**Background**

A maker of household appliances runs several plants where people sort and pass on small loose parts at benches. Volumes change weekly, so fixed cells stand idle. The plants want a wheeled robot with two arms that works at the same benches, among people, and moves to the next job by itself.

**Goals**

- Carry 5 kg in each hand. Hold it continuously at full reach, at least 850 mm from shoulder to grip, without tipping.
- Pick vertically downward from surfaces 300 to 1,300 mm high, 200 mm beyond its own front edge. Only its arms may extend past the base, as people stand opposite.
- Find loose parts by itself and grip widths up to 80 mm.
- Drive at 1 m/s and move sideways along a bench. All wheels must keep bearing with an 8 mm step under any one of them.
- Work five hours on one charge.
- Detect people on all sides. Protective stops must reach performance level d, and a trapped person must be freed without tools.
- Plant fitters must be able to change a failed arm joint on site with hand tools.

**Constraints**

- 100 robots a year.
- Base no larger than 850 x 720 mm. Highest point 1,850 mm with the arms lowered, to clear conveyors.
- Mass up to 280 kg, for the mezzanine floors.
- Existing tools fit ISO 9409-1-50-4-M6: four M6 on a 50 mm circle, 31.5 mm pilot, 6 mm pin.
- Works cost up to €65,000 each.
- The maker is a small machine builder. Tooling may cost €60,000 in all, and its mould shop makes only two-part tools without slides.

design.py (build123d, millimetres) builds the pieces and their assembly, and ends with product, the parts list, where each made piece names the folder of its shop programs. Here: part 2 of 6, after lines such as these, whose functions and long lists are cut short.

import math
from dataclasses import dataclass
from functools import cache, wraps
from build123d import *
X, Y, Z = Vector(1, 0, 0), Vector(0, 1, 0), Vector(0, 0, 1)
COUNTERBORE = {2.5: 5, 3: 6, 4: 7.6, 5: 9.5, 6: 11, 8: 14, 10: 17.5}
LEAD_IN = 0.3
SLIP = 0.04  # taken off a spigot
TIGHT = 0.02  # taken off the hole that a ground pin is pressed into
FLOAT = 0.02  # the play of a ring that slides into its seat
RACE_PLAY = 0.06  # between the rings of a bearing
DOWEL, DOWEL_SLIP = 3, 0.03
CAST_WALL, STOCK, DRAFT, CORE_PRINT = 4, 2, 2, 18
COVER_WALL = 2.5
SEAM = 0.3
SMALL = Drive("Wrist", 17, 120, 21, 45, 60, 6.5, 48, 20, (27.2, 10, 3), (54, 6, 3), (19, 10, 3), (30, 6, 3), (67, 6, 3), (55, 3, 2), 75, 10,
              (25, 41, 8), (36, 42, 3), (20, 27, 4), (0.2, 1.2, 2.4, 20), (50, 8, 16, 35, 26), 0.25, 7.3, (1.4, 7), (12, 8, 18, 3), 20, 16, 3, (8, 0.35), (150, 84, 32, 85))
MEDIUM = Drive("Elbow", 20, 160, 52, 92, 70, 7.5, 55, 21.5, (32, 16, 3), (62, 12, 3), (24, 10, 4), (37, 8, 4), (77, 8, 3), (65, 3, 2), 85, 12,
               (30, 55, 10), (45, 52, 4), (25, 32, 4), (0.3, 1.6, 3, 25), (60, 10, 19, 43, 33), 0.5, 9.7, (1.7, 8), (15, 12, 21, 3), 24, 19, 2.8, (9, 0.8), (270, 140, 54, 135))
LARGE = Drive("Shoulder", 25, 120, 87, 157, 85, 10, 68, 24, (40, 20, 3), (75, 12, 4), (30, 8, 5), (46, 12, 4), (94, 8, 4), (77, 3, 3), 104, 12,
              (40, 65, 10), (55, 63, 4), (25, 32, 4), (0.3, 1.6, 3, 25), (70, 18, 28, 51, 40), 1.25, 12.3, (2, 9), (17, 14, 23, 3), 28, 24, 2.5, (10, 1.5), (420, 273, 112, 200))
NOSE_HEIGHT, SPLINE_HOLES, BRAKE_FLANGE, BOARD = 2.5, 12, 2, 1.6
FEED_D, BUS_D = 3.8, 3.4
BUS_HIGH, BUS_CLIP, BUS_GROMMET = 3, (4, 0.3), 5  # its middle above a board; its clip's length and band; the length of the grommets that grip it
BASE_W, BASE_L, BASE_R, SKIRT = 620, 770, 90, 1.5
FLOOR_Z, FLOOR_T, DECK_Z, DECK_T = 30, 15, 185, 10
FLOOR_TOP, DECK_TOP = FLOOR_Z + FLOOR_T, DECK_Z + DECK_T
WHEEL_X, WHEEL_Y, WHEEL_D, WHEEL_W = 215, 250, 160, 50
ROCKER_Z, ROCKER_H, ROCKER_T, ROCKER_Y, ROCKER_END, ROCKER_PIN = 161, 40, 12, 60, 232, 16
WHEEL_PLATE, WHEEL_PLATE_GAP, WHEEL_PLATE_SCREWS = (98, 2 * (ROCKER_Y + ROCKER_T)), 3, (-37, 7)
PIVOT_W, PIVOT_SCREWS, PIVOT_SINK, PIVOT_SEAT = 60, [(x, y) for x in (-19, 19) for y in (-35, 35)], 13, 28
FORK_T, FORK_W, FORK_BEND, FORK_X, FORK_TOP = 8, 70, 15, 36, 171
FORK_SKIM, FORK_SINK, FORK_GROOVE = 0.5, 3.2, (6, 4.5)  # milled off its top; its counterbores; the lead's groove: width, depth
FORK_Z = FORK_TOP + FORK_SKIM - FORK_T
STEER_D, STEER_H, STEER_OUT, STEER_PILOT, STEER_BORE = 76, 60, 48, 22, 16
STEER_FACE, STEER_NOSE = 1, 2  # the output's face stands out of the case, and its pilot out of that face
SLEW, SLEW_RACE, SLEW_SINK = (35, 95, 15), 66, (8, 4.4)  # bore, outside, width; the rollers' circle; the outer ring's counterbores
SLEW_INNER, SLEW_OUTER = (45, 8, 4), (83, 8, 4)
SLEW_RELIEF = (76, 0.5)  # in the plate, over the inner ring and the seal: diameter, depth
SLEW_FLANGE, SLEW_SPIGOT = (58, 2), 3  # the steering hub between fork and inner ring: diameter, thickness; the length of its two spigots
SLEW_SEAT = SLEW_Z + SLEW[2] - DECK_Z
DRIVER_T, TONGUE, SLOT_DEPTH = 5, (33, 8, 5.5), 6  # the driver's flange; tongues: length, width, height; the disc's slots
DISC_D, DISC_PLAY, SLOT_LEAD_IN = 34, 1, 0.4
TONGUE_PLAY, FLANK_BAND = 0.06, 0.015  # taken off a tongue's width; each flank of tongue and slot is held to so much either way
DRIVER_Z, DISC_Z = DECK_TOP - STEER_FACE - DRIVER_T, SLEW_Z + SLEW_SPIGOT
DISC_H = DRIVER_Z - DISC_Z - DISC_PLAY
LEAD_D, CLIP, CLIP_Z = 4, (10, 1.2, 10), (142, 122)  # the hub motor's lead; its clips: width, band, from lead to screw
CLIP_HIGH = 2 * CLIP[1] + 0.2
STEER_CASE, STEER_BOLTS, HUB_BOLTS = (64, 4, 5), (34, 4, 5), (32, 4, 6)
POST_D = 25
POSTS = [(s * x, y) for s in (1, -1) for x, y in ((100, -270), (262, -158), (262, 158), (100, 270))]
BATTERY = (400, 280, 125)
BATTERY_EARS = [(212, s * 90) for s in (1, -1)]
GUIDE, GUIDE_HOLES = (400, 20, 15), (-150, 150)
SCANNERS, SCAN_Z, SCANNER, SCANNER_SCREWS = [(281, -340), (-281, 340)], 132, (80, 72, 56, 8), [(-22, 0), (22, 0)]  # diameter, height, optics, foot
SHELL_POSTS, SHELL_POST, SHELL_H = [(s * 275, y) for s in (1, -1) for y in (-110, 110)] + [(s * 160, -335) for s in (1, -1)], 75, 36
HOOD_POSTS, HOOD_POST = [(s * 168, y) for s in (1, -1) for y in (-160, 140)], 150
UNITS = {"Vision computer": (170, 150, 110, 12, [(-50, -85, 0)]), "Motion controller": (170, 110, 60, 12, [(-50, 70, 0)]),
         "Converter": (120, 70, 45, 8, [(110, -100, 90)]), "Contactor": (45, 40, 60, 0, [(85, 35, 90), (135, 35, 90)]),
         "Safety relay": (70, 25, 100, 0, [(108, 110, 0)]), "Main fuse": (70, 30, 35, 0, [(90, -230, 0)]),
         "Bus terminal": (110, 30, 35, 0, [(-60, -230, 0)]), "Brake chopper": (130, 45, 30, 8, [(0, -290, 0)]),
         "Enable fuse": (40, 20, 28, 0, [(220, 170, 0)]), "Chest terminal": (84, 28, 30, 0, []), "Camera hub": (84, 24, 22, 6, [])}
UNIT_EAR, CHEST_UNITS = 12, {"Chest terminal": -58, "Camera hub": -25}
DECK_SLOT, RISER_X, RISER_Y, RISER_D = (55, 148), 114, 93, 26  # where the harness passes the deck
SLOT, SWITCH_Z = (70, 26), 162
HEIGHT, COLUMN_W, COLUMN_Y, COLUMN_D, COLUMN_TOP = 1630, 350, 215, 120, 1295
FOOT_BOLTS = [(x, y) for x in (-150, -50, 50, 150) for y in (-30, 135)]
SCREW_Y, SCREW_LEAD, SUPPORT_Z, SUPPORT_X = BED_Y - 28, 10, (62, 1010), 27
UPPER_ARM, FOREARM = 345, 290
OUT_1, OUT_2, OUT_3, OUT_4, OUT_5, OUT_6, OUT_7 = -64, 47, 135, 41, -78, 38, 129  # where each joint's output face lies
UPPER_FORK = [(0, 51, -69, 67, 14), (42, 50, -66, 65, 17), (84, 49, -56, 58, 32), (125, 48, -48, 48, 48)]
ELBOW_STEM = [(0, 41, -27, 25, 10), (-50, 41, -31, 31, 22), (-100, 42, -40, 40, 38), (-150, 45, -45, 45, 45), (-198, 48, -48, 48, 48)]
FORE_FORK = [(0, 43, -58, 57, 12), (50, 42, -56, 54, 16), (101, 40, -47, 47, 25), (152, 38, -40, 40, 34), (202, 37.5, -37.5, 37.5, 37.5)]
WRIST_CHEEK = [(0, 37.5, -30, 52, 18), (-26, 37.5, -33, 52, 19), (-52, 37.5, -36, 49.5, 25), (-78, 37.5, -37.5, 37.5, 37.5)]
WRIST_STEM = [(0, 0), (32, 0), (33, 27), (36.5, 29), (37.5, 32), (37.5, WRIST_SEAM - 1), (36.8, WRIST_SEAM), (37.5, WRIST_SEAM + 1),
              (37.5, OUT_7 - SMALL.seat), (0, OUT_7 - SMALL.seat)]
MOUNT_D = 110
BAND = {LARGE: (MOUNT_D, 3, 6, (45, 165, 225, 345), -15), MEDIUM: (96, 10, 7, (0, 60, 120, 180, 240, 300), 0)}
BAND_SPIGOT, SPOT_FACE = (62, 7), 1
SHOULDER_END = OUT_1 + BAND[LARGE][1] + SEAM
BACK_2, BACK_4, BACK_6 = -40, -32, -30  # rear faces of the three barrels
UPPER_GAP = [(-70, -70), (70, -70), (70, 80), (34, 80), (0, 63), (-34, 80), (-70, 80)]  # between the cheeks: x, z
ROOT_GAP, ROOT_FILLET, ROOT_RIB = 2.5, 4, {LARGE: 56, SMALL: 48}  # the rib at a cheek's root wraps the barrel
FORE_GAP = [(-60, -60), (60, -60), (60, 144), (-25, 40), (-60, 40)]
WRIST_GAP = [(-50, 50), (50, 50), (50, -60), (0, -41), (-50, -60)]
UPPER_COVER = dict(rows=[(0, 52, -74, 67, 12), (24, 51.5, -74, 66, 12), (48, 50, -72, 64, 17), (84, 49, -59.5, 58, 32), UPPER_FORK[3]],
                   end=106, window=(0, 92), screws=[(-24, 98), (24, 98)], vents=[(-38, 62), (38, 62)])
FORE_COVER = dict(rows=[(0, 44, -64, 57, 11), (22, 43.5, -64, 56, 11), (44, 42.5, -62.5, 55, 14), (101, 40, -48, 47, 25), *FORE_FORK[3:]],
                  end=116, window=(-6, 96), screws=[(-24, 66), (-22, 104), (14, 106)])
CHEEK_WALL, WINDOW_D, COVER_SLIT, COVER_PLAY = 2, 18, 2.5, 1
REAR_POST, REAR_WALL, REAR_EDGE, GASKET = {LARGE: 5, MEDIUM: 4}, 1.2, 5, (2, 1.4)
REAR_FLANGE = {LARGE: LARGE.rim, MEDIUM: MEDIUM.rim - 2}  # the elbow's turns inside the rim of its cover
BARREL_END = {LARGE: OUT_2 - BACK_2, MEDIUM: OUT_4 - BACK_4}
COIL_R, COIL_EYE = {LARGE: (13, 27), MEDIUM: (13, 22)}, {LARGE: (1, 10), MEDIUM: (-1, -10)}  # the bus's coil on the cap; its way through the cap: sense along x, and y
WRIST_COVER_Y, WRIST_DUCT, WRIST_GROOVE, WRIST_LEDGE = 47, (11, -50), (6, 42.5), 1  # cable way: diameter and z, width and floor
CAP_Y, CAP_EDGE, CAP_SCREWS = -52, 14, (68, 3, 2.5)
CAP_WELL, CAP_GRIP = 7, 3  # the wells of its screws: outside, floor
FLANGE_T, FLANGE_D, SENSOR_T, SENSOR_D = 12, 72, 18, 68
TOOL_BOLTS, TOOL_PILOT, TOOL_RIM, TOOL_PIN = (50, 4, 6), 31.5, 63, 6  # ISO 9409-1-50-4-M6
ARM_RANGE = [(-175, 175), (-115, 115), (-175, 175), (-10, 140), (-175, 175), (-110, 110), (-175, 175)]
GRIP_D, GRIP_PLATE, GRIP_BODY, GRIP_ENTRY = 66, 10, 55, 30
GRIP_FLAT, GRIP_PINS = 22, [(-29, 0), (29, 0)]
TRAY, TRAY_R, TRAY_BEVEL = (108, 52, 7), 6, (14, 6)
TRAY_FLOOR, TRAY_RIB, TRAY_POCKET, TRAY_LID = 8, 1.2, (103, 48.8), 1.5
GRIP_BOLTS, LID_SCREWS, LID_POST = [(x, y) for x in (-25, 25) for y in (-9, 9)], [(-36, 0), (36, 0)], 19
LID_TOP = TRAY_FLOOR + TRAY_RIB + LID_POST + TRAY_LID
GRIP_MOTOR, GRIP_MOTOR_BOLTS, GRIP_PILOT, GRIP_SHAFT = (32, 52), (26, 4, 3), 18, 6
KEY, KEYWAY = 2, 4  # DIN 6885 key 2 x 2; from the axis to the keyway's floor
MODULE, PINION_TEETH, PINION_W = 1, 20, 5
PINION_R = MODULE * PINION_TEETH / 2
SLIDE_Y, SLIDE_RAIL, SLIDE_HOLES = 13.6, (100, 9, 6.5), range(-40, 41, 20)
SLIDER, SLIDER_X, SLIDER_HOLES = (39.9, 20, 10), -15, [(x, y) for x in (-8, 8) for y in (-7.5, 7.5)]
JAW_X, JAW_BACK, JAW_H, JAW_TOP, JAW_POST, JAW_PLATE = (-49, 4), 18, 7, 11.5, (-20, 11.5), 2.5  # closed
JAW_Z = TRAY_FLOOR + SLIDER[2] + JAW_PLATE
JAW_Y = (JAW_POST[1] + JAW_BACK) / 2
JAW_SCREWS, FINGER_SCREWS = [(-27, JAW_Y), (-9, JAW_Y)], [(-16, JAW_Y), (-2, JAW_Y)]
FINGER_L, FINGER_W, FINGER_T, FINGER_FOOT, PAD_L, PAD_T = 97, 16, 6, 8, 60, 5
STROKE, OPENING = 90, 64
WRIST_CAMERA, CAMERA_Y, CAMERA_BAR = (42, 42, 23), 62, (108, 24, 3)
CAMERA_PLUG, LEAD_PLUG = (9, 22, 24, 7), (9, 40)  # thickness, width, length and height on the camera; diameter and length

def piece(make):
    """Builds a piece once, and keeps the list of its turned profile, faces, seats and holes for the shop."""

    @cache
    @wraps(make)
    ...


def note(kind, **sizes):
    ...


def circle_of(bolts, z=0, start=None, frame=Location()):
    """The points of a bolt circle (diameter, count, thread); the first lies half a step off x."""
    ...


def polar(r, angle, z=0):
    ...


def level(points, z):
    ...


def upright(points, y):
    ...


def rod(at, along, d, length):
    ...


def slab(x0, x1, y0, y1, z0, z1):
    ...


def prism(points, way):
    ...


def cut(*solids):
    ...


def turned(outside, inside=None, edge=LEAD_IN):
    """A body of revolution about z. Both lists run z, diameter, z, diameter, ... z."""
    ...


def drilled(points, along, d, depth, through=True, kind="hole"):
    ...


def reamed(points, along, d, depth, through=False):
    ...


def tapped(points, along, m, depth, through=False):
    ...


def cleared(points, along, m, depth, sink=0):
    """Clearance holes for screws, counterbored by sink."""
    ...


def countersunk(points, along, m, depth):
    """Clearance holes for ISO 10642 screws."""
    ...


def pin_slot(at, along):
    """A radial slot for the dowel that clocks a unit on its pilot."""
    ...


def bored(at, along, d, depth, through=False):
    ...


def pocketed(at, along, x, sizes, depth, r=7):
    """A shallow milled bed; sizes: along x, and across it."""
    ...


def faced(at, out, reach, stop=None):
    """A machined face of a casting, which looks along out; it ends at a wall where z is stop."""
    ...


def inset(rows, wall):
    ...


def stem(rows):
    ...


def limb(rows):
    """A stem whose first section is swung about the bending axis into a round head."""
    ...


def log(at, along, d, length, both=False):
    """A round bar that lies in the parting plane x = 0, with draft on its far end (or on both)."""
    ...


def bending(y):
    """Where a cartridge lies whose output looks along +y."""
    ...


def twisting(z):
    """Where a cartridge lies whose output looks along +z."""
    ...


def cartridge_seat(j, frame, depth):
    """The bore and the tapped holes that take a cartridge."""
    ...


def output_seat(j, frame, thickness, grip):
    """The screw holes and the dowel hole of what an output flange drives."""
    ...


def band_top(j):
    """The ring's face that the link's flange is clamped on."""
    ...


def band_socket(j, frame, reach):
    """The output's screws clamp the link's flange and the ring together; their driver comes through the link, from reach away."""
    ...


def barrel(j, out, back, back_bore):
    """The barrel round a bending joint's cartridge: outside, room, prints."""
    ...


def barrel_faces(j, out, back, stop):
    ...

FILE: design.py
@cache
def shoulder_housing_casting():
    end, r, floor = SHOULDER_END, MOUNT_D / 2, OUT_1 - band_top(LARGE) + BAND[LARGE][2] + SPOT_FACE
    outer, room, prints = barrel(LARGE, OUT_2, BACK_2, LARGE.rim - 2 * CAST_WALL)
    stub = Solid.revolve(Face(Wire.make_polygon(upright([(0, end), (r, end), (r, -40), (r - 5, 0), (0, 0)], 0))), 360, Axis.Z)
    pocket = Solid.make_cone(r - 6, r - 10, -floor, Plane((0, 0, floor))) & slab(-r, r, BACK_2 + 5, OUT_2 - LARGE.seat - 14, -r, 0)
    prints.append(log((0, 0, -20), -Z, LARGE.nose, CORE_PRINT - end - 20))
    return outer.fuse(stub, log((0, 0, end), -Z, MOUNT_D, STOCK)), (room & slab(-r, r, -r, r, floor, r)).fuse(pocket, *prints), prints


@piece
def make_shoulder_housing():
    outer, core, _ = shoulder_housing_casting()
    with BuildPart() as housing:
        add(outer)
        cut(core)
        barrel_faces(LARGE, OUT_2, BACK_2, -LARGE.rim / 2 - 1)
        faced((0, 0, SHOULDER_END), -Z, MOUNT_D / 2 + 1)
        band_socket(LARGE, twisting(OUT_1) * Rot(0, 0, BAND[LARGE][4]), LARGE.rim / 2 - OUT_1)
    return housing.part


def scoops(d, start, angles):
    """The room that the link before takes at the ends of the range."""
    return [Rot(0, -a, 0) * rod((0, 0, -start), -Z, d, 150) for a in angles]


def barrel_room(j, face):
    """The room that a barrel turns in, up to its cheek's face."""
    r = j.rim / 2 + ROOT_GAP
    room = rod((0, face, 0), -Y, 2 * r, j.seat + 5)
    return room.fillet(ROOT_FILLET, room.edges().sort_by(Axis.Y)[-1:])


def root_rib(j, out, end):
    return slab(-ROOT_RIB[j] / 2, ROOT_RIB[j] / 2, out - j.seat + 2, out + 2, *sorted((0, end)))


def fork_casting(rows, gap, out, back, cover, mouth, reliefs, j, root):
    """A fork without its cable-side cheek, which is a cover. The core forms the gap as well. mouth: the end's cored hole and thickness."""
    end, d = rows[-1][0], 2 * rows[-1][1]
    side = back - 2
    between = (prism(upright(gap, side - 1), Y * (out + 2 - side)) - root).fuse(barrel_room(j, out + 1)) - rod((0, out - STOCK, 0), Y, j.seal[0], 5)
    beside = slab(-70, 70, -80, side, -70, cover["end"])
    walls = [prism(upright([(x, z + 7) for x, z in gap], -80), Y * 160), slab(-70, 70, out - 3, 80, 0, end)]
    room = stem(inset(rows, CAST_WALL)) - walls - slab(-70, 70, -80, side + 6, -70, cover["end"] + CAST_WALL) - slab(-70, 70, -70, 70, end - mouth[1], end + 1)
    for relief in reliefs:
        room -= Pos(0, 0, 6) * relief
    prints = [log((0, 0, end - mouth[1] - 3), Z, mouth[0], mouth[1] + 3 + CORE_PRINT), log((0, 0, 0), -Z, 0.7 * j.rim, rows[0][1] + CORE_PRINT)]
    window = rod((cover["window"][0], side - 1, cover["window"][1]), Y, WINDOW_D, 14)
    return limb(rows).fuse(log((0, 0, end), Z, d, STOCK)), between.fuse(beside, window, room, *reliefs, *prints), prints


def fork_features(rows, out, back, cover, j):
    faced((0, 0, rows[-1][0] - SEAM * (j is LARGE)), Z, rows[-1][1] + 1)
    drilled([(0, out - STOCK, 0)], Y, j.seal[0] + 2, STOCK, False, "pad")
    bored((0, out, 0), Y, j.nose, NOSE_HEIGHT + 0.5)
    output_seat(j, bending(out), rows[0][3] - out + 1, fork_grip(j))
    tapped(upright(cover["screws"], back - 2), Y, 3, 7)


def fork_grip(j):
    return 14 if j is LARGE else 10


def upper_reliefs(wall=0):
    return scoops(MOUNT_D + 1.5 + 2 * wall, LARGE.rim / 2 - wall, ARM_RANGE[1])


def fore_reliefs(wall=0):
    return scoops(88 + 2 * wall, 66 - wall, ARM_RANGE[3][1:])


@cache
def upper_arm_fork_casting():
    return fork_casting(UPPER_FORK, UPPER_GAP, OUT_2, BACK_2, UPPER_COVER, (MEDIUM.nose, BAND_SPIGOT[1] + BAND[MEDIUM][2] + SPOT_FACE), upper_reliefs(), LARGE, root_rib(LARGE, OUT_2, 90))


@piece
def make_upper_arm_fork():
    outer, core, _ = upper_arm_fork_casting()
    with BuildPart() as fork:
        add(outer)
        cut(core)
        fork_features(UPPER_FORK, OUT_2, BACK_2, UPPER_COVER, LARGE)
        band_socket(MEDIUM, Pos(0, 0, OUT_3), OUT_3 - LARGE.rim / 2)
    return fork.part


@cache
def forearm_fork_casting():
    start = MEDIUM.rim / 2 + 3
    root = prism(across([(OUT_4 + 1, start), (OUT_4 - 13, start + 100), (OUT_4 + 1, start + 100)], -80), X * 160)
    return fork_casting(FORE_FORK, FORE_GAP, OUT_4, BACK_4, FORE_COVER, (SMALL.spigot - 2 * STOCK, 13), fore_reliefs(), MEDIUM, root)


@piece
def make_forearm_fork():
    outer, core, _ = forearm_fork_casting()
    with BuildPart() as fork:
        add(outer)
        cut(core)
        fork_features(FORE_FORK, OUT_4, BACK_4, FORE_COVER, MEDIUM)
        cartridge_seat(SMALL, twisting(FOREARM + OUT_5), 14)
    return fork.part


def rear_top(j):
    return j.z_board + BOARD + REAR_POST[j] + 2


def rear_ramp(j):
    """Where the bus leaves the board, and where it comes to lie on the rear cap."""
    s, y = COIL_EYE[j]
    return [Vector(-6 * s, y, j.z_board + BOARD + BUS_HIGH), Vector(2 * s, y, rear_top(j) + BUS_D / 2 + 0.1)]


@piece
def make_rear_cap(j):
    """It shuts board, encoders and brake into the barrel. Silicone seals and holds the bus in its slanted eye"""
    foot, top, r = BARREL_END[j] + GASKET[1], rear_top(j), j.od / 2 + FEED_D
    low, high = rear_ramp(j)
    with BuildPart() as cap:
        add(rod((0, 0, foot), Z, 2 * (r + REAR_WALL), top - foot))
        fillet(cap.edges().sort_by(Axis.Z)[-1], REAR_EDGE)
        offset(amount=-REAR_WALL, openings=cap.faces().sort_by(Axis.Z)[0])
        with BuildSketch(Plane.XY.offset(foot)):
            Circle(REAR_FLANGE[j] / 2)
            Circle(r, mode=Mode.SUBTRACT)
        extrude(amount=REAR_WALL)
        add([rod(p, -Z, 2 * j.posts[2] + 1.4, 2) for p in circle_of(j.posts, top, 30)])
        countersunk(circle_of(j.posts, top, 30), -Z, j.posts[2], 2)
        cut(rod(low, high - low, BUS_D + 0.6, 2 * (high - low).length))
    return cap.part


@piece
def make_rear_gasket(j):
    with BuildPart() as gasket:
        with BuildSketch():
            Circle(REAR_FLANGE[j] / 2)
            Circle(j.rim / 2 - 3.5, mode=Mode.SUBTRACT)
        extrude(amount=GASKET[0])
    return gasket.part


def blanking_ring(j, skin, wall, turn=0):
    """A ring that lies on a casting, with a peg in each of the holes that the driver came through"""
    spots = circle_of(j.out, 0, turn)
    add((rod((0, 0, 0), Z, j.out[0] + 13, 99) - rod((0, 0, 0), Z, j.out[0] - 13, 99)) & skin)
    add([rod(p, Z, COUNTERBORE[j.out[2]] - 0.4, 99) & wall for p in spots])


@piece
def make_barrel_blanking_ring():
    shell = lambda r0, r1: rod((0, -50, 0), Y, LARGE.rim + 2 * r1, 100) - rod((0, -50, 0), Y, LARGE.rim + 2 * r0, 100)
    with BuildPart() as ring:
        blanking_ring(LARGE, shell(0, REAR_WALL), shell(-2.5, REAR_WALL / 2), BAND[LARGE][4])
    return ring.part


@piece
def make_fork_blanking_ring():
    roof = lambda z0, z1: prism(upright([(x, z + z0) for x, z in UPPER_GAP[3:6]] + [(x, z + z1) for x, z in UPPER_GAP[5:2:-1]], -50), Y * 100)
    with BuildPart() as ring:
        blanking_ring(MEDIUM, roof(-1.5, 0), roof(-1, 3))
    return ring.part


def cheek_cover(j, out, cover, reliefs):
    """A closed cheek that turns round the rear cap, with the bus coiled between them. The cores are laid in through the slit in its inner wall;
    three pads meet the cap before a push on the cover could pinch them."""
    rows, side, end = cover["rows"], out - BARREL_END[j] - 2, cover["end"] - SEAM
    room = limb(inset(rows, CHEEK_WALL)) & slab(-70, 70, -80, side - REAR_WALL, -70, end - CHEEK_WALL)
    room -= [rod((x, side + 1, z), -Y, 10, 40) for x, z in cover["screws"]]
    room -= [rod(p, -Y, 5, 10) for p in moved(bending(out), [polar(j.od / 2 - 5, a, rear_top(j) + 0.6) for a in (15, 165, 270)])]
    add(limb(rows) & slab(-70, 70, -80, side, -70, end))
    cut(room - reliefs(REAR_WALL))
    cut(rod((0, side + 2, 0), -Y, REAR_FLANGE[j] + 2 * COVER_PLAY, GASKET[1] + REAR_WALL + COVER_PLAY))
    cut(*reliefs())
    with BuildSketch(Plane.XZ.offset(-side)) as keyhole:
        SlotCenterPoint(Vector(cover["window"]) / 2, cover["window"], COVER_SLIT)
        with Locations(cover["window"]):
            Circle(WINDOW_D / 2 - 3)
    extrude(keyhole.sketch, amount=REAR_WALL + 0.2, mode=Mode.SUBTRACT)
    cleared(upright(cover["screws"], side - 30), Y, 3, 30, 26)


@piece
def make_shoulder_cover():
    with BuildPart() as cover:
        cheek_cover(LARGE, OUT_2, UPPER_COVER, upper_reliefs)
        drilled(upright(UPPER_COVER["vents"], UPPER_COVER["rows"][0][2]), Y, 6, 22)
    return cover.part


@piece
def make_elbow_cover():
    with BuildPart() as cover:
        cheek_cover(MEDIUM, OUT_4, FORE_COVER, fore_reliefs)
    return cover.part


@cache
def elbow_housing_casting():
    end, d = ELBOW_STEM[-1][0], 2 * ELBOW_STEM[-1][1]
    outer, room, prints = barrel(MEDIUM, OUT_4, BACK_4, MEDIUM.rim - 2 * CAST_WALL)
    hollow = stem(inset(ELBOW_STEM, CAST_WALL)) & slab(-60, 60, -60, 60, end + 13, -10)
    hollow -= slab(-60, 60, OUT_4 - MEDIUM.seat - 14, 60, -MEDIUM.rim / 2 - 1, 0)
    prints.append(log((0, 0, end + 16), -Z, MEDIUM.spigot - 2 * STOCK, 16 + CORE_PRINT))
    return outer.fuse(stem(ELBOW_STEM), log((0, 0, end), -Z, d, STOCK)), room.fuse(hollow, *prints), prints


@piece
def make_elbow_housing():
    outer, core, _ = elbow_housing_casting()
    with BuildPart() as housing:
        add(outer)
        cut(core)
        barrel_faces(MEDIUM, OUT_4, BACK_4, -MEDIUM.rim / 2 - 1)
        faced((0, 0, ELBOW_STEM[-1][0]), -Z, ELBOW_STEM[-1][1] + 1)
        cartridge_seat(MEDIUM, Pos(0, 0, OUT_3 - UPPER_ARM), 14)
    return housing.part


@cache
def wrist_bracket_casting():
    """The core forms the room of the wrist's barrel."""
    face = OUT_6 + 1
    room = (prism(upright(WRIST_GAP, -50), Y * (50 + face)) - root_rib(SMALL, OUT_6, OUT_5)).fuse(barrel_room(SMALL, face)) - rod((0, OUT_6 - STOCK, 0), Y, SMALL.seal[0], 5)
    prints = [log((0, 0, 0), Z, 0.7 * SMALL.rim, SMALL.rim / 2 + 2 * CORE_PRINT)]
    return limb(WRIST_CHEEK).fuse(log((0, 0, OUT_5), -Z, SMALL.rim, STOCK)), room.fuse(*prints), prints


def wrist_openings():
    """The two holes in the cheek that the cable's groove joins: z, diameter."""
    return [(0, SMALL.nose), WRIST_DUCT[::-1]]


@piece
def make_wrist_bracket():
    (duct, low), skin = WRIST_DUCT, WRIST_CHEEK[0][3] + 0.5
    outer, core, _ = wrist_bracket_casting()
    with BuildPart() as bracket:
        add(outer)
        cut(core)
        faced((0, 0, OUT_5), -Z, SMALL.rim / 2 + 1)
        drilled([(0, OUT_6 - STOCK, 0)], Y, SMALL.seal[0] + 4, STOCK, False, "pad")
        bored((0, OUT_6, 0), Y, SMALL.nose, skin - OUT_6, True)
        bored((0, 0, OUT_5), Z, SMALL.nose, low - OUT_5 + 3)
        drilled([(0, skin, low)], -Y, duct, skin - 6, False, "sink")
        for z, d in wrist_openings():
            drilled([(0, skin, z)], -Y, d + 2 * WRIST_LEDGE, skin - WRIST_COVER_Y, False, "sink")
        with BuildSketch(Plane.XZ.offset(-skin)):
            SlotCenterPoint((0, low / 2), (0, 0), WRIST_GROOVE[0])
        extrude(amount=skin - WRIST_GROOVE[1], mode=Mode.SUBTRACT)
        note("groove", at=Vector(0, skin, 0), to=Vector(0, skin, low), along=-Y, d=WRIST_GROOVE[0], depth=skin - WRIST_GROOVE[1])
        output_seat(SMALL, twisting(OUT_5), 38, 7.5)
        output_seat(SMALL, bending(OUT_6), skin - OUT_6, 7.5)
    return bracket.part


@piece
def make_wrist_cover():
    """A flush strip that shuts the cable's groove"""
    with BuildPart() as cover:
        with BuildSketch(Plane.XZ.offset(-WRIST_COVER_Y)):
            SlotCenterPoint((0, WRIST_DUCT[1] / 2), (0, 0), WRIST_GROOVE[0] - SEAM)
            for z, d in wrist_openings():
                with Locations((0, z)):
                    Circle(d / 2 + WRIST_LEDGE - SEAM / 2)
        extrude(amount=-10)
        add(limb(WRIST_CHEEK), mode=Mode.INTERSECT)
    return cover.part


@cache
def wrist_housing_casting():
    """The throat is cored out to one wall from the rear face, so that no lump lies where tube and barrel meet"""
    end, bore = OUT_7 - SMALL.seat, SMALL.rim - 2 * CAST_WALL
    outer, room, prints = barrel(SMALL, OUT_6, BACK_6, SMALL.spigot + 1.5)
    tube = Solid.revolve(Face(Wire.make_polygon(upright(WRIST_STEM, 0))), 360, Axis.Z)
    throat = rod((0, 0, 10), Z, bore - 10, 40) & slab(-40, 40, BACK_6 + CAST_WALL, OUT_6 - SMALL.seat - 14, 0, 60)
    prints += [log((0, 0, end - 16), Z, SMALL.spigot - 2 * STOCK, 16 + CORE_PRINT), log((0, 0, 27), -Y, 15, CORE_PRINT - BACK_6 - 4)]
    return outer.fuse(tube, log((0, 0, end), Z, SMALL.rim, STOCK)), room.fuse(throat, rod((0, 0, 42.5), Z, bore, end - 55.5), *prints), prints


@piece
def make_wrist_housing():
    outer, core, _ = wrist_housing_casting()
    with BuildPart() as housing:
        add(outer)
        cut(core)
        barrel_faces(SMALL, OUT_6, BACK_6, SMALL.rim / 2 + 1)
        faced((0, 0, OUT_7 - SMALL.seat), Z, SMALL.rim / 2 + 1)
        cartridge_seat(SMALL, twisting(OUT_7), 14)
        tapped(circle_of(CAP_SCREWS, 0, 30, bending(BACK_6)), Y, CAP_SCREWS[2], 6)
    return housing.part


def wrist_dome(wall):
    body = rod((0, 0, 0), Z, SMALL.rim - 2 * wall, BACK_6 - CAP_Y - wall)
    return body.fillet(CAP_EDGE - wall, body.edges().sort_by(Axis.Z)[-1:])


@piece
def make_wrist_cap():
    """Each screw lies in a closed well, whose outer wall ends on a flat land where the dome begins."""
    high = BACK_6 - CAP_Y
    with BuildPart() as cap:
        add(wrist_dome(0))
        cut(wrist_dome(COVER_WALL) - [rod(p, Z, CAP_WELL, high) for p in circle_of(CAP_SCREWS, 0, 30)])
        cleared(circle_of(CAP_SCREWS, high, 30), -Z, CAP_SCREWS[2], high, high - CAP_GRIP)
        with BuildSketch(Plane.XY.offset(high - CAP_EDGE)):
            with PolarLocations(CAP_SCREWS[0] / 2, CAP_SCREWS[1], 30):
                Rectangle(CAP_WELL, COUNTERBORE[CAP_SCREWS[2]], align=(Align.MIN, Align.CENTER))
        extrude(amount=CAP_EDGE, mode=Mode.SUBTRACT)
    return cap.part


@piece
def make_tool_flange():
    with BuildPart() as flange:
        turned([0, FLANGE_D, FLANGE_T - 4, TOOL_RIM, FLANGE_T], [0, SMALL.nose, FLANGE_T - 4, TOOL_PILOT, FLANGE_T])
        output_seat(SMALL, twisting(0), FLANGE_T, 3.5)
        tapped(circle_of(TOOL_BOLTS, FLANGE_T, 0), -Z, TOOL_BOLTS[2], FLANGE_T, True)
        reamed(circle_of((TOOL_BOLTS[0], 1), FLANGE_T, 45), -Z, TOOL_PIN, 6)
        drilled([(0, FLANGE_D / 2, 4)], -Y, 6, 5, False, "sink")
    return flange.part


def sensor_pin(z):
    """The pin that clocks the gripper on the sensor"""
    return polar(TOOL_BOLTS[0] / 2, 112.5, z)


@piece
def make_force_sensor():
    with BuildPart() as sensor:
        turned([-6, TOOL_PILOT - SLIP, 0, SENSOR_D, 9, SENSOR_D - 3, 11, SENSOR_D, SENSOR_T], [-6, 12, SENSOR_T - 3.5, TOOL_PILOT, SENSOR_T])
        cleared(circle_of(TOOL_BOLTS, SENSOR_T, 0), -Z, TOOL_BOLTS[2], SENSOR_T, 8)
        tapped(circle_of(TOOL_BOLTS, SENSOR_T), -Z, TOOL_BOLTS[2], 10)
        drilled(circle_of((TOOL_BOLTS[0], 1), 0, 45), Z, TOOL_PIN + SLIP, 4.5)
        pin_slot(sensor_pin(SENSOR_T), -Z)
        with Locations((0, 0, SENSOR_T - 3.5)), PolarLocations(SENSOR_D / 2, 16, 11.25):
            Box(3, 1.5, 5, mode=Mode.SUBTRACT)
    return sensor.part


# ---------------------------------------------------------------- gripper

CAMERA_SCREWS = [(x, CAMERA_Y) for x in (-10, 10)]


@piece
def make_camera_bracket():
    long, wide, thick = CAMERA_BAR
    with BuildPart() as bracket:
        with BuildSketch() as outline:
            Circle(SENSOR_D / 2)
            Rectangle(44, CAMERA_Y, align=(Align.CENTER, Align.MIN))
            with Locations((0, CAMERA_Y)):
                SlotOverall(long, wide)
            fillet([v for v in outline.vertices() if abs(abs(v.X) - 22) < 0.01], 7)
            Circle(TOOL_PILOT / 2 + 0.2, mode=Mode.SUBTRACT)
        extrude(amount=thick)
        cleared(circle_of(TOOL_BOLTS, 0, 0) + circle_of((TOOL_BOLTS[0], 1), 0, 45), Z, TOOL_BOLTS[2], thick)
        cleared(level(CAMERA_SCREWS, 0), Z, 3, thick)
        drilled([(s * (long - wide) / 2, CAMERA_Y, 0) for s in (1, -1)], Z, 4, thick)  # for cable ties
    return bracket.part


@piece
def make_gripper_plate():
    with BuildPart() as plate:
        turned([-3, TOOL_PILOT - SLIP, 0, GRIP_D, GRIP_PLATE], [-3, 12, GRIP_PLATE])
        cleared(circle_of(TOOL_BOLTS, GRIP_PLATE), -Z, TOOL_BOLTS[2], GRIP_PLATE, 6.4)
        tapped(level(GRIP_BOLTS, GRIP_PLATE), -Z, 4, GRIP_PLATE, True)
        reamed(level(GRIP_PINS, GRIP_PLATE) + [sensor_pin(GRIP_PLATE)], -Z, DOWEL - TIGHT, GRIP_PLATE, True)
    return plate.part


def gripper_flat(s):
    """The slanted flat on each side of the gripper's body."""
    slope = math.degrees(math.atan2(GRIP_D / 2 + 1 - GRIP_FLAT, GRIP_BODY))
    return Plane((0, s * GRIP_FLAT, GRIP_BODY), x_dir=X, z_dir=(Y * s).rotate(Axis.X, s * slope))


@piece
def make_gripper_body():
    with BuildPart() as body:
        turned([0, GRIP_D, GRIP_BODY], [0, GRIP_MOTOR[0] + 7, GRIP_BODY])
        for s in (1, -1):
            split(bisect_by=gripper_flat(s), keep=Keep.BOTTOM)
        drilled(level(GRIP_BOLTS, GRIP_BODY), -Z, 5.5, GRIP_BODY)
        for z, along in ((0, Z), (GRIP_BODY, -Z)):
            reamed(level(GRIP_PINS, z), along, DOWEL + DOWEL_SLIP, 3.5)
        drilled([(GRIP_D / 2, 0, GRIP_ENTRY)], -X, 6, 15)
    return body.part


def tray_bevel(s):
    """The slanted shoulder under each end of the tray."""
    return Plane((s * TRAY[0] / 2, 0, TRAY_BEVEL[1]), x_dir=Y, z_dir=(s * TRAY_BEVEL[1], 0, -TRAY_BEVEL[0]))


@piece
def make_gripper_tray():
    """Both rails lie against its rib."""
    top = TRAY_FLOOR + TRAY_RIB
    with BuildPart() as tray:
        for high, sizes in ((TRAY[2], (*TRAY[:2], TRAY_R)), (TRAY_FLOOR, (TRAY_POCKET[0] - 0.2, TRAY_POCKET[1] - 0.2, 3)), (top, (SLIDE_RAIL[0], 2 * SLIDE_Y - SLIDE_RAIL[1], 3))):
            with BuildSketch():
                RectangleRounded(*sizes)
            extrude(amount=high)
        for s in (1, -1):
            split(bisect_by=tray_bevel(s), keep=Keep.BOTTOM)
        drilled([(0, 0, top)], -Z, 10, top)
        bored((0, 0, 0), Z, GRIP_PILOT, 3.5)
        cleared(level(GRIP_BOLTS, top), -Z, 4, top, top - 3)
        cleared(circle_of(GRIP_MOTOR_BOLTS, top), -Z, 3, top, top - 4.5)
        reamed(level(GRIP_PINS, top), -Z, DOWEL - TIGHT, top, True)
        tapped(level(LID_SCREWS, top), -Z, 3, 6)
        tapped([(x, s * SLIDE_Y, TRAY_FLOOR) for x in SLIDE_HOLES for s in (1, -1)], -Z, 3, TRAY_FLOOR, True)
    return tray.part


@piece
def make_gripper_lid():
    """The ends of its slots stop the jaws."""
    x0, x1 = JAW_POST[0] - 1, JAW_X[1] + STROKE / 2 + 1
    with BuildPart() as lid:
        with BuildSketch(Plane.XY.offset(TRAY[2] + SEAM)):
            RectangleRounded(*TRAY[:2], TRAY_R)
        extrude(amount=LID_TOP - TRAY[2] - SEAM)
        with BuildSketch():
            RectangleRounded(*TRAY_POCKET, 3.2)
        extrude(amount=LID_TOP - TRAY_LID, mode=Mode.SUBTRACT)
        with BuildSketch():
            with Locations([(s * (x0 + x1) / 2, s * JAW_Y) for s in (1, -1)]):
                RectangleRounded(x1 - x0, JAW_BACK - JAW_POST[1] + 3, 3.2)
        extrude(amount=LID_TOP, mode=Mode.SUBTRACT)
        cleared(level(LID_SCREWS, LID_TOP - TRAY_LID), Z, 3, TRAY_LID)
    return lid.part


@piece
def make_jaw_rail():
    with BuildPart() as rail:
        Box(*SLIDE_RAIL, align=(Align.CENTER, Align.CENTER, Align.MIN))
        cut(*[slab(-SLIDE_RAIL[0], SLIDE_RAIL[0], s * SLIDE_RAIL[1] / 2 - 0.8, s * SLIDE_RAIL[1] / 2 + 0.8, 3.5, 5) for s in (1, -1)])
        cleared([(x, 0, SLIDE_RAIL[2]) for x in SLIDE_HOLES], -Z, 3, SLIDE_RAIL[2], 3.5)
    return rail.part


@piece
def make_jaw_carriage():
    (long, wide, high), half = SLIDER, SLIDE_RAIL[1] / 2 + FLOAT
    with BuildPart() as block:
        add(slab(-long / 2, long / 2, -wide / 2, wide / 2, 2, high))
        cut(slab(-long, long, -half, half, 0, 3.5 + FLOAT), slab(-long, long, 0.8 - half, half - 0.8, 0, 5), slab(-long, long, -half, half, 5 - FLOAT, SLIDE_RAIL[2] + FLOAT))
        tapped(level(SLIDER_HOLES, high), -Z, 3, 3.3)
    return block.part


@piece
def make_jaw_plate():
    """Between the carriage and the jaw, whose underside is z = 0"""
    with BuildPart() as plate:
        with BuildSketch():
            with Locations((SLIDER_X, SLIDE_Y)):
                RectangleRounded(38, SLIDER[1] + 0.6, 2)
        extrude(amount=-JAW_PLATE)
        drilled(moved(Pos(SLIDER_X, SLIDE_Y), level(SLIDER_HOLES, 0)), -Z, 3.2, JAW_PLATE)
        countersunk(level(JAW_SCREWS, -JAW_PLATE), Z, 3, JAW_PLATE)
    return plate.part


RACK_PITCH = math.pi * MODULE
RACK_GAPS = [x for k in range(-20, 20) if JAW_X[0] - 1 < (x := k * RACK_PITCH - OPENING / 2) < JAW_X[1] + 1]
BACKLASH = 0.08


@piece
def make_jaw_blank():
    with BuildPart() as jaw:
        add(slab(*JAW_X, PINION_R - MODULE, JAW_BACK, 0, JAW_H))
        add(slab(JAW_POST[0], JAW_X[1], JAW_POST[1], JAW_BACK, JAW_H, JAW_TOP))
        for x, y in JAW_SCREWS + FINGER_SCREWS:
            high = JAW_TOP if x > JAW_POST[0] else JAW_H
            tapped([(x, y, high)], -Z, 3, high, True)
    return jaw.part


@piece
def make_gripper_jaw():
    flank = math.tan(math.radians(20))
    gap = [(RACK_PITCH / 4 + BACKLASH / 2 - h * flank, PINION_R + h) for h in (-1.1 * MODULE, 1.25 * MODULE)]
    with BuildPart() as jaw:
        add(make_jaw_blank())
        with BuildSketch():
            with Locations([(x, 0) for x in RACK_GAPS]):
                Polygon(*gap, *[(-x, y) for x, y in gap[::-1]], align=None)
        extrude(amount=JAW_H, mode=Mode.SUBTRACT)
    return jaw.part

@piece
def make_gripper_pinion():
    base, root, tip = PINION_R * math.cos(math.radians(20)), PINION_R - 1.25 * MODULE, PINION_R + MODULE
    involute = lambda r: math.tan(math.acos(base / r)) - math.acos(base / r)
    half = lambda r: (RACK_PITCH / 2 - BACKLASH) / 2 / PINION_R + involute(PINION_R) - involute(max(r, base))
    at = lambda r, s: (r * math.cos(half(r)), s * r * math.sin(half(r)))
    with BuildSketch() as tooth:
        with BuildLine():
            for s in (1, -1):
                ThreePointArc(at(base, s), at(PINION_R, s), at(tip, s))
            ThreePointArc(at(tip, 1), (tip, 0), at(tip, -1))
            Polyline(at(base, 1), at(root - 1, 1), at(root - 1, -1), at(base, -1))
        make_face()
    with BuildPart() as pinion:
        turned([0, 2 * tip, PINION_W], [0, GRIP_SHAFT, PINION_W], 0)
        cut(slab(0, KEYWAY, -KEY / 2, KEY / 2, 0, PINION_W))
        with BuildSketch():
            Circle(tip + 1)
            Circle(root, mode=Mode.SUBTRACT)
            with PolarLocations(0, PINION_TEETH):
                add(tooth.sketch, mode=Mode.SUBTRACT)
        extrude(amount=PINION_W, mode=Mode.SUBTRACT)
    return pinion.part


@piece
def make_gripper_finger():
    with BuildPart() as finger:
        with BuildSketch(Plane.YZ.offset(PAD_T)) as blade:
            Rectangle(FINGER_W, FINGER_L - FINGER_W / 2, align=(Align.CENTER, Align.MIN))
            with Locations((0, FINGER_L - FINGER_W / 2)):
                Circle(FINGER_W / 2)
            Rectangle(JAW_BACK + 1, FINGER_FOOT, align=Align.MIN)
            fillet(blade.vertices().sort_by_distance((FINGER_W / 2, FINGER_FOOT, 0))[0], 7)
        extrude(amount=FINGER_T)
        add(slab(JAW_POST[0], PAD_T, FINGER_W / 2 + 1, JAW_BACK + 1, 0, FINGER_FOOT))
        cleared(level(FINGER_SCREWS, 0), Z, 3, FINGER_FOOT)
    return finger.part


@piece
def make_finger_pad():
    with BuildPart() as pad:
        with BuildSketch():
            RectangleRounded(FINGER_W, PAD_L, FINGER_W / 2 - 1)
        extrude(amount=PAD_T)
    return pad.part


@piece
def make_gripper_motor():
    with BuildPart() as motor:
        turned([-GRIP_MOTOR[1], GRIP_MOTOR[0], 0, GRIP_PILOT - SLIP, 3], [-GRIP_MOTOR[1], 0, -12, GRIP_SHAFT + 0.1, 3], 0)
        tapped(circle_of(GRIP_MOTOR_BOLTS), -Z, 3, 6.5)
    return motor.part


@piece
def make_gripper_motor_shaft():
    with BuildPart() as shaft:
        turned([-12, GRIP_SHAFT - DOWEL_SLIP, JAW_Z + JAW_H])
        add(slab(0, KEYWAY - 0.2, (DOWEL_SLIP - KEY) / 2, (KEY - DOWEL_SLIP) / 2, JAW_Z + JAW_H - PINION_W, JAW_Z + JAW_H - LEAD_IN))  # sold with its key
    return shaft.part


@piece
def make_wrist_camera():
    wide, high, deep = WRIST_CAMERA
    with BuildPart() as camera:
        with BuildSketch():
            RectangleRounded(wide, high, 5)
        extrude(amount=deep)
        with BuildSketch(Plane.XY.offset(deep)):
            RectangleRounded(wide - 3, high - 3, 4)
        extrude(amount=-1, mode=Mode.SUBTRACT)
        tapped([(x, 0, 0) for x, _ in CAMERA_SCREWS], Z, 3, 5)
        drilled([(0, high / 2, deep / 2)], -Y, 6, 7)  # tripod socket
        with Locations((0, 0, deep - 7)), GridLocations(wide, 3.5, 2, 9):  # vents
            Box(3, 1.5, 7, mode=Mode.SUBTRACT)
    return camera.part


@piece
def make_camera_plug():
    thick, wide, long, _ = CAMERA_PLUG
    with BuildPart() as plug:
        with BuildSketch():
            RectangleRounded(thick, wide, 3)
        extrude(amount=long - 6)
        turned([long - 6, thick - 1, long], edge=0)
        add([rod((0, s * (wide / 2 - 3.5), long - 6), Z, 5, 5) for s in (1, -1)])  # locking screws
    return plug.part


@piece
def make_lead_connector():
    """Plug and socket, screwed together."""
    d, long = LEAD_PLUG
    with BuildPart() as pair:
        turned([-long / 2, d - 2, -15, d, -7, d - 2, -4, d, 4, d - 2, 7, d, 15, d - 2, long / 2], [-long / 2, 4, long / 2])
    return pair.part


@piece
def make_wrist_camera_face():
    with BuildPart() as face:
        with BuildSketch():
            RectangleRounded(WRIST_CAMERA[0] - 3, WRIST_CAMERA[1] - 3, 4)
        extrude(amount=1)
        drilled([(x, 0, 1) for x in (-9, 9)], -Z, 9, 0.4)
    return face.part


# ---------------------------------------------------------------- base

WHEELS = {f"{end} {side}": (sx * WHEEL_X, sy * WHEEL_Y) for end, sy in (("front", -1), ("rear", 1)) for side, sx in (("left", 1), ("right", -1))}
PLATE_LEVELS = (FLOOR_Z + FLOOR_T / 2, DECK_Z + DECK_T / 2)
PIVOT_END = ROCKER_Y - 1.05  # inside the flanges of the rocker's bushes
END_SCREWS, FLANK_SCREWS, DOOR_SCREWS = (-200, 0, 200), 170, (-125, 0, 125)


def base_plate(thick):
    with BuildSketch() as outline:
        RectangleRounded(BASE_W - 2 * SKIRT, BASE_L - 2 * SKIRT, BASE_R - SKIRT)
    extrude(outline.sketch, amount=thick)
    cleared(level(POSTS, thick), -Z, 8, thick)
    for s in (1, -1):
        tapped([(x, s * (BASE_L / 2 - SKIRT), thick / 2) for x in END_SCREWS], Y * -s, 4, 10)
        tapped([(s * (BASE_W / 2 - SKIRT), y, thick / 2) for y in (-FLANK_SCREWS, *DOOR_SCREWS, FLANK_SCREWS)], X * -s, 4, 10)


GUIDE_Y = (BATTERY[1] + GUIDE[1]) / 2 + 0.5


@piece
def make_floor_plate():
    with BuildPart() as plate:
        base_plate(FLOOR_T)
        cut(*[rod((x, y, 0), Z, WHEEL_D + 6, FLOOR_T) for x, y in WHEELS.values()])
        tapped(level(BATTERY_EARS + [(x, s * GUIDE_Y) for x in GUIDE_HOLES for s in (1, -1)], FLOOR_T), -Z, 6, FLOOR_T, True)
    return plate.part


def unit_ears(name):
    return [(s * (UNITS[name][0] + UNIT_EAR) / 2, 0, 0) for s in (1, -1)]


def unit_places(name):
    return [Pos(x, y, 0) * Rot(0, 0, a) for x, y, a in UNITS[name][4]]


def scanner_places():
    return [Pos(x, y, 0) * Rot(0, 0, 45 if x > 0 else 225) for x, y in SCANNERS]


def moved(frame, points):
    return [(frame * Pos(p)).position for p in points]


def steering_seat(x, y):
    """The fork's bearing lies in a recess underneath; the actuator stands on top."""
    seat, floor = SLEW[1] + SLIP, SLEW_SEAT + SLEW_RELIEF[1]
    cut(rod((x, y, 0), Z, STEER_OUT + 2, DECK_T))
    bored((x, y, 0), Z, seat, SLEW_SEAT)
    cut(Solid.make_cone(seat / 2 + LEAD_IN, seat / 2, LEAD_IN, Plane((x, y, 0))))
    bored((x, y, SLEW_SEAT), Z, *SLEW_RELIEF)
    tapped(circle_of(SLEW_OUTER, SLEW_SEAT, frame=Pos(x, y)), Z, SLEW_OUTER[2], DECK_T - SLEW_SEAT, True)
    countersunk(circle_of(STEER_CASE, floor, frame=Pos(x, y)), Z, STEER_CASE[2], DECK_T - floor)


@piece
def make_wheel_plate():
    with BuildPart() as plate:
        with BuildSketch():
            RectangleRounded(*WHEEL_PLATE, 5)
        extrude(amount=DECK_T)
        steering_seat(0, 0)
        cleared(wheel_plate_screws(DECK_T), -Z, 6, DECK_T)
    return plate.part


def wheel_plate_screws(z):
    return [(x, s * (ROCKER_Y + ROCKER_T / 2), z) for x in WHEEL_PLATE_SCREWS for s in (1, -1)]


@piece
def make_rocker_bar():
    """About its pivot, y up. Its raised ends carry the wheel plates; its back meets the deck at the ends of the swing."""
    start, top = WHEEL_X - WHEEL_PLATE[0] / 2 + 2, DECK_Z - ROCKER_Z
    half = [(ROCKER_END, -ROCKER_H / 2), (ROCKER_END, top), (start, top), (start - 4, ROCKER_H / 2)]
    with BuildPart() as bar:
        with BuildSketch() as outline:
            Polygon(*half, *[(-x, y) for x, y in half[::-1]], align=None)
            fillet(outline.vertices().group_by(Axis.Y)[0], 12)
        extrude(amount=ROCKER_T)
        reamed([(0, 0, ROCKER_T)], -Z, ROCKER_PIN + 2, ROCKER_T, True)
        tapped([(s * (WHEEL_X + x), top, ROCKER_T / 2) for x in WHEEL_PLATE_SCREWS for s in (1, -1)], -Y, 6, 12)
    return bar.part


@piece
def make_pivot_block():
    high = DECK_Z - ROCKER_Z + ROCKER_H / 2
    with BuildPart() as block:
        add(slab(-PIVOT_W / 2, PIVOT_W / 2, -PIVOT_END, PIVOT_END, -ROCKER_H / 2, high - ROCKER_H / 2))
        cleared(level(PIVOT_SCREWS, -ROCKER_H / 2), Z, 8, high, PIVOT_SINK)
        for s in (1, -1):
            reamed([(0, s * PIVOT_END, 0)], Y * -s, ROCKER_PIN, PIVOT_SEAT)
    return block.part


@piece
def make_rocker_bush():
    """Rolled from strip; its flange seats on z = 0."""
    with BuildPart() as sleeve:
        turned([1 - ROCKER_T, ROCKER_PIN + 2, 0, ROCKER_PIN + 8, 1], [1 - ROCKER_T, ROCKER_PIN, 1], 0)
        rims = sleeve.edges().filter_by(GeomType.CIRCLE).group_by(Axis.Z)
        fillet(rims[-1].sort_by(SortBy.RADIUS)[0], 0.9)
        cut(rod((0, 0, 1 - ROCKER_T), Z, ROCKER_PIN + 4, 0.6) - Solid.make_cone(ROCKER_PIN / 2 + 0.78, ROCKER_PIN / 2 + 1, 0.6, Plane.XY.offset(1 - ROCKER_T)))
        cut(slab(-0.12, 0.12, -ROCKER_PIN, 0, -ROCKER_T, ROCKER_T))
    return sleeve.part


@piece
def make_rocker_pin():
    with BuildPart() as pin:
        turned([-PIVOT_SEAT, ROCKER_PIN + 2 * TIGHT, 0, ROCKER_PIN - DOWEL_SLIP, ROCKER_T + 1])
    return pin.part


@piece
def make_deck_plate():
    with BuildPart() as plate:
        base_plate(DECK_T)
        for s in (1, -1):
            steering_seat(s * WHEEL_X, WHEEL_Y)
        with BuildSketch():
            with Locations([(s * WHEEL_X, -WHEEL_Y) for s in (1, -1)]):
                RectangleRounded(*(v + 2 * WHEEL_PLATE_GAP for v in WHEEL_PLATE), 3)
            with Locations(SCANNERS):
                Circle(8)
            with Locations((0, COLUMN_Y + SCREW_Y)):
                RectangleRounded(86, 86, 5)
            with Locations(DECK_SLOT):
                SlotOverall(*SLOT)
            with Locations([(s * RISER_X, COLUMN_Y + RISER_Y) for s in (1, -1)]):
                Circle(RISER_D / 2 + 1)
            with Locations([(s * 225, 0) for s in (1, -1)]):
                RectangleRounded(70, 260, 20)
        extrude(amount=DECK_T, mode=Mode.SUBTRACT)
        tapped([(x, y + COLUMN_Y, DECK_T) for x, y in FOOT_BOLTS], -Z, 10, DECK_T, True)
        tapped(level(SHELL_POSTS + HOOD_POSTS, DECK_T), -Z, 5, DECK_T, True)
        ears = [p for name in UNITS for at in unit_places(name) for p in moved(at, unit_ears(name))]
        tapped([p + Z * DECK_T for p in ears], -Z, 4, DECK_T, True)
        tapped([(x, y - WHEEL_Y, DECK_T) for x, y in PIVOT_SCREWS], -Z, 8, DECK_T, True)
        cleared([p for at in scanner_places() for p in moved(at, level(SCANNER_SCREWS, DECK_T))], -Z, 5, DECK_T)
    return plate.part


@piece
def make_slot_grommet():
    with BuildPart() as grommet:
        for z, high, more in ((0, DECK_T, 0), (DECK_T, 1.5, 6)):
            with BuildSketch(Plane.XY.offset(z)):
                SlotOverall(*(v + more for v in SLOT))
                SlotOverall(*(v - 3 for v in SLOT), mode=Mode.SUBTRACT)
            extrude(amount=high)
    return grommet.part


@piece
def make_base_post():
    length = DECK_Z - FLOOR_TOP
    with BuildPart() as post:
        turned([0, POST_D, length], edge=0)
        tapped([(0, 0, 0)], Z, 8, 18)
        tapped([(0, 0, length)], -Z, 8, 18)
    return post.part


@piece
def make_battery_guide():
    with BuildPart() as guide:
        Box(*GUIDE, align=(Align.CENTER, Align.CENTER, Align.MIN))
        cleared([(x, 0, GUIDE[2]) for x in GUIDE_HOLES], -Z, 6, GUIDE[2])
    return guide.part


@piece
def make_battery():
    long, wide, high = BATTERY
    with BuildPart() as battery:
        Box(*BATTERY, align=(Align.CENTER, Align.CENTER, Align.MIN))
        fillet(battery.edges().filter_by(Axis.X), 6)
        add(slab(long / 2, long / 2 + 24, -110, 110, 0, 4))
        add(slab(long / 2, long / 2 + 36, -60, 60, 70, 84) - slab(long / 2, long / 2 + 26, -50, 50, 70, 84))  # handle
        add(slab(long / 2, long / 2 + 16, -25, 25, 92, 114))  # plug
        cleared(level(BATTERY_EARS, 0), Z, 6, 4)
    return battery.part


def angle_section(width, thick, bend, leg, foot):
    """A bent angle along y: the foot lies on z = 0 toward +x, the leg hangs down with its inside on x = 0."""
    with BuildSketch(Plane.XZ) as side:
        Polygon((0, 0), (foot, 0), (foot, thick), (-thick, thick), (-thick, -leg), (0, -leg), align=None)
        fillet(side.vertices().sort_by_distance((0, 0, 0))[0], bend)
        fillet(side.vertices().sort_by_distance((-thick, thick, 0))[0], bend + thick)
    extrude(side.sketch, amount=width / 2, both=True)


FORK_DROP = FORK_Z - WHEEL_D / 2
FORK = (FORK_W, FORK_T, FORK_BEND, FORK_DROP + 26, FORK_X + SLEW_FLANGE[0] / 2 + 1)


def lead_groove(at, along, length, depth):
    """The way of the hub motor's lead, from the steering's axis toward -x."""
    with BuildSketch(Plane(at, x_dir=X, z_dir=along)) as outline:
        SlotCenterPoint((-length / 2, 0), (0, 0), FORK_GROOVE[0])
    extrude(outline.sketch, amount=depth, mode=Mode.SUBTRACT)
    note("groove", at=Vector(at), to=Vector(at) - X * length, along=along, d=FORK_GROOVE[0], depth=depth)


@piece
def make_wheel_fork():
    top = FORK_T - FORK_SKIM
    with BuildPart() as fork:
        angle_section(*FORK)
        faced((FORK_X, 0, top), Z, FORK_W)
        lead_groove((FORK_X, 0, top), -Z, FORK_X + FORK_T, FORK_GROOVE[1])
        cleared(circle_of(SLEW_INNER, top, frame=Pos(FORK_X, 0)), -Z, SLEW_INNER[2], top)
        drilled(circle_of(SLEW_INNER, -1, frame=Pos(FORK_X, 0)), Z, COUNTERBORE[SLEW_INNER[2]], FORK_SINK + 1, False, "sink")  # two begin on the bend
        cleared(circle_of(HUB_BOLTS, frame=Pos(-FORK_T, 0, -FORK_DROP) * Rot(0, 90, 0)), X, 6, FORK_T)
        reamed([(FORK_X, 0, top)], -Z, STEER_PILOT, top, True)
        reamed([(FORK_X + SLEW_INNER[0] / 2, 0, top)], -Z, DOWEL - TIGHT, top, True)
        tapped([(-FORK_T, CLIP[2], z - FORK_Z) for z in CLIP_Z], X, 4, FORK_T, True)
        drilled([(-FORK_T, 0, -FORK_DROP)], X, 16, FORK_T)
    return fork.part


@piece
def make_steering_inner_ring():
    bore, _, width = SLEW
    with BuildPart() as ring:
        turned([0, SLEW_RACE, width], [0, bore, width])
        tapped(circle_of(SLEW_INNER), Z, SLEW_INNER[2], width, True)
    return ring.part


@piece
def make_steering_outer_ring():
    _, outside, width = SLEW
    with BuildPart() as ring:
        turned([0, outside, width], [0, SLEW_RACE + RACE_PLAY, width])
        cleared(circle_of(SLEW_OUTER), Z, SLEW_OUTER[2], width)
        drilled(circle_of(SLEW_OUTER), Z, *SLEW_SINK, False, "sink")
    return ring.part


def tongue(z, along, x):
    """Mills the round boss that ends at z down to a tongue, which runs along x."""
    (long, wide, high), beside = TONGUE, 20
    for s in (1, -1):
        pocketed(Z * z + along.cross(x) * s * (wide - TONGUE_PLAY + beside) / 2, along, x, (long + beside, beside), high)


@piece
def make_steering_hub():
    """It centres the fork on the inner ring and keeps it off the outer one; the fork's screws clamp its flange."""
    (flange, thick), face = SLEW_FLANGE, DISC_Z - FORK_TOP
    end = face + TONGUE[2]
    with BuildPart() as hub:
        turned([-SLEW_SPIGOT, STEER_PILOT - SLIP, 0, flange, thick, SLEW[0] - SLIP, face, TONGUE[0], end], [-SLEW_SPIGOT, STEER_BORE, end])
        tongue(end, -Z, X)
        cleared(circle_of(SLEW_INNER, thick), -Z, SLEW_INNER[2], thick)
        drilled([(SLEW_INNER[0] / 2, 0, thick)], -Z, DOWEL + 0.2, thick)
        lead_groove((0, 0, -SLEW_SPIGOT), Z, STEER_PILOT / 2, SLEW_SPIGOT)
    return hub.part


@piece
def make_coupling_disc():
    """Its two slots cross; it goes in either way up."""
    half = TONGUE[1] / 2
    with BuildPart() as disc:
        turned([0, DISC_D, DISC_H], [0, STEER_BORE, DISC_H])
        for z, along, x in ((0, Z, X), (DISC_H, -Z, Y)):
            pocketed(Z * z, along, x, (DISC_D + TONGUE[1], TONGUE[1]), SLOT_DEPTH, 3)
            with BuildSketch(Plane(Z * z, x_dir=along, z_dir=x)):  # the slot's lead-in
                Polygon((0, -half - SLOT_LEAD_IN), (SLOT_LEAD_IN, -half), (SLOT_LEAD_IN, half), (0, half + SLOT_LEAD_IN), align=None)
            extrude(amount=DISC_D, both=True, mode=Mode.SUBTRACT)
    return disc.part


@piece
def make_coupling_driver():
    end = -TONGUE[2]
    with BuildPart() as driver:
        turned([end, TONGUE[0], 0, STEER_OUT, DRIVER_T], [end, STEER_BORE, DRIVER_T - STEER_NOSE - 0.5, STEER_PILOT, DRIVER_T])
        tongue(end, Z, Y)
        reamed([(STEER_BOLTS[0] / 2, 0, 0)], Z, DOWEL - TIGHT, DRIVER_T, True)
        countersunk(circle_of(STEER_BOLTS), Z, STEER_BOLTS[2], DRIVER_T)
    return driver.part


def coupling_tolerances():
    """The flanks of tongues and slots are finished to a gauge, since their play is the steering's."""
    r, slot, high = (STEER_BORE + TONGUE[0]) / 4, TONGUE[1], TONGUE[2] / 2
    flanks = lambda x, wide, z: [{"at": numbers(x * r + Z.cross(x) * s * wide / 2 + Z * z), "place": FLANK_BAND} for s in (1, -1)]
    return {"Steering hub": {"features": flanks(X, slot - TONGUE_PLAY, DISC_Z - FORK_TOP + high)},
            "Coupling disc": {"features": flanks(X, slot, high) + flanks(Y, slot, DISC_H - high)},
            "Coupling driver": {"features": flanks(Y, slot - TONGUE_PLAY, -high)}}


@piece
def make_steering_case():
    with BuildPart() as case:
        turned([0, STEER_D, STEER_H - 12, STEER_D - 4, STEER_H], [0, STEER_OUT + 0.1, 14, STEER_BORE, STEER_H])
        tapped(circle_of(STEER_CASE), Z, 5, 13)
    return case.part


@piece
def make_steering_output():
    low = -STEER_FACE
    with BuildPart() as output:
        turned([low - STEER_NOSE, STEER_PILOT - SLIP, low, STEER_OUT, 14], [low - STEER_NOSE, STEER_BORE, 14])
        tapped(circle_of(STEER_BOLTS, low), Z, 5, 10)
        pin_slot(Vector(STEER_BOLTS[0] / 2, 0, low), Z)
    return output.part


@piece
def make_cable_clip():
    """The lead runs along y, the screw stands at +x."""
    wide, band, reach = CLIP
    r, bend, end = (LEAD_D + band) / 2, 1 + band / 2, reach + wide / 2
    middle, upper = r + band / 2, CLIP_HIGH - band / 2
    fall = math.degrees(math.asin((middle - upper - bend) / (r + bend)))
    knee = (r + bend) * math.cos(math.radians(fall))
    with BuildPart() as clip:
        with BuildLine(Plane.XZ) as path:
            Line((end, band / 2), (0, band / 2))
            CenterArc((0, middle), r, -90, -270 - fall)
            CenterArc((knee, upper + bend), bend, 180 - fall, 90 + fall)
            Line((knee, upper), (end, upper))
        with BuildSketch(Plane((end, 0, band / 2), x_dir=Y, z_dir=-X)):
            Rectangle(wide, band)
        sweep(path=path.line)
        drilled([(reach, 0, 0)], Z, 4.4, CLIP_HIGH)
        fillet(clip.edges().filter_by(Axis.Z).group_by(Axis.X)[-1], 0.4 * wide)
    return clip.part


@piece
def make_hub_stator():
    with BuildPart() as stator:
        turned([-FORK_X - 3, 15.9, -FORK_X, 46, -WHEEL_W / 2, 112, 15])
        tapped(circle_of(HUB_BOLTS, -FORK_X), Z, 6, 14)
    return stator.part
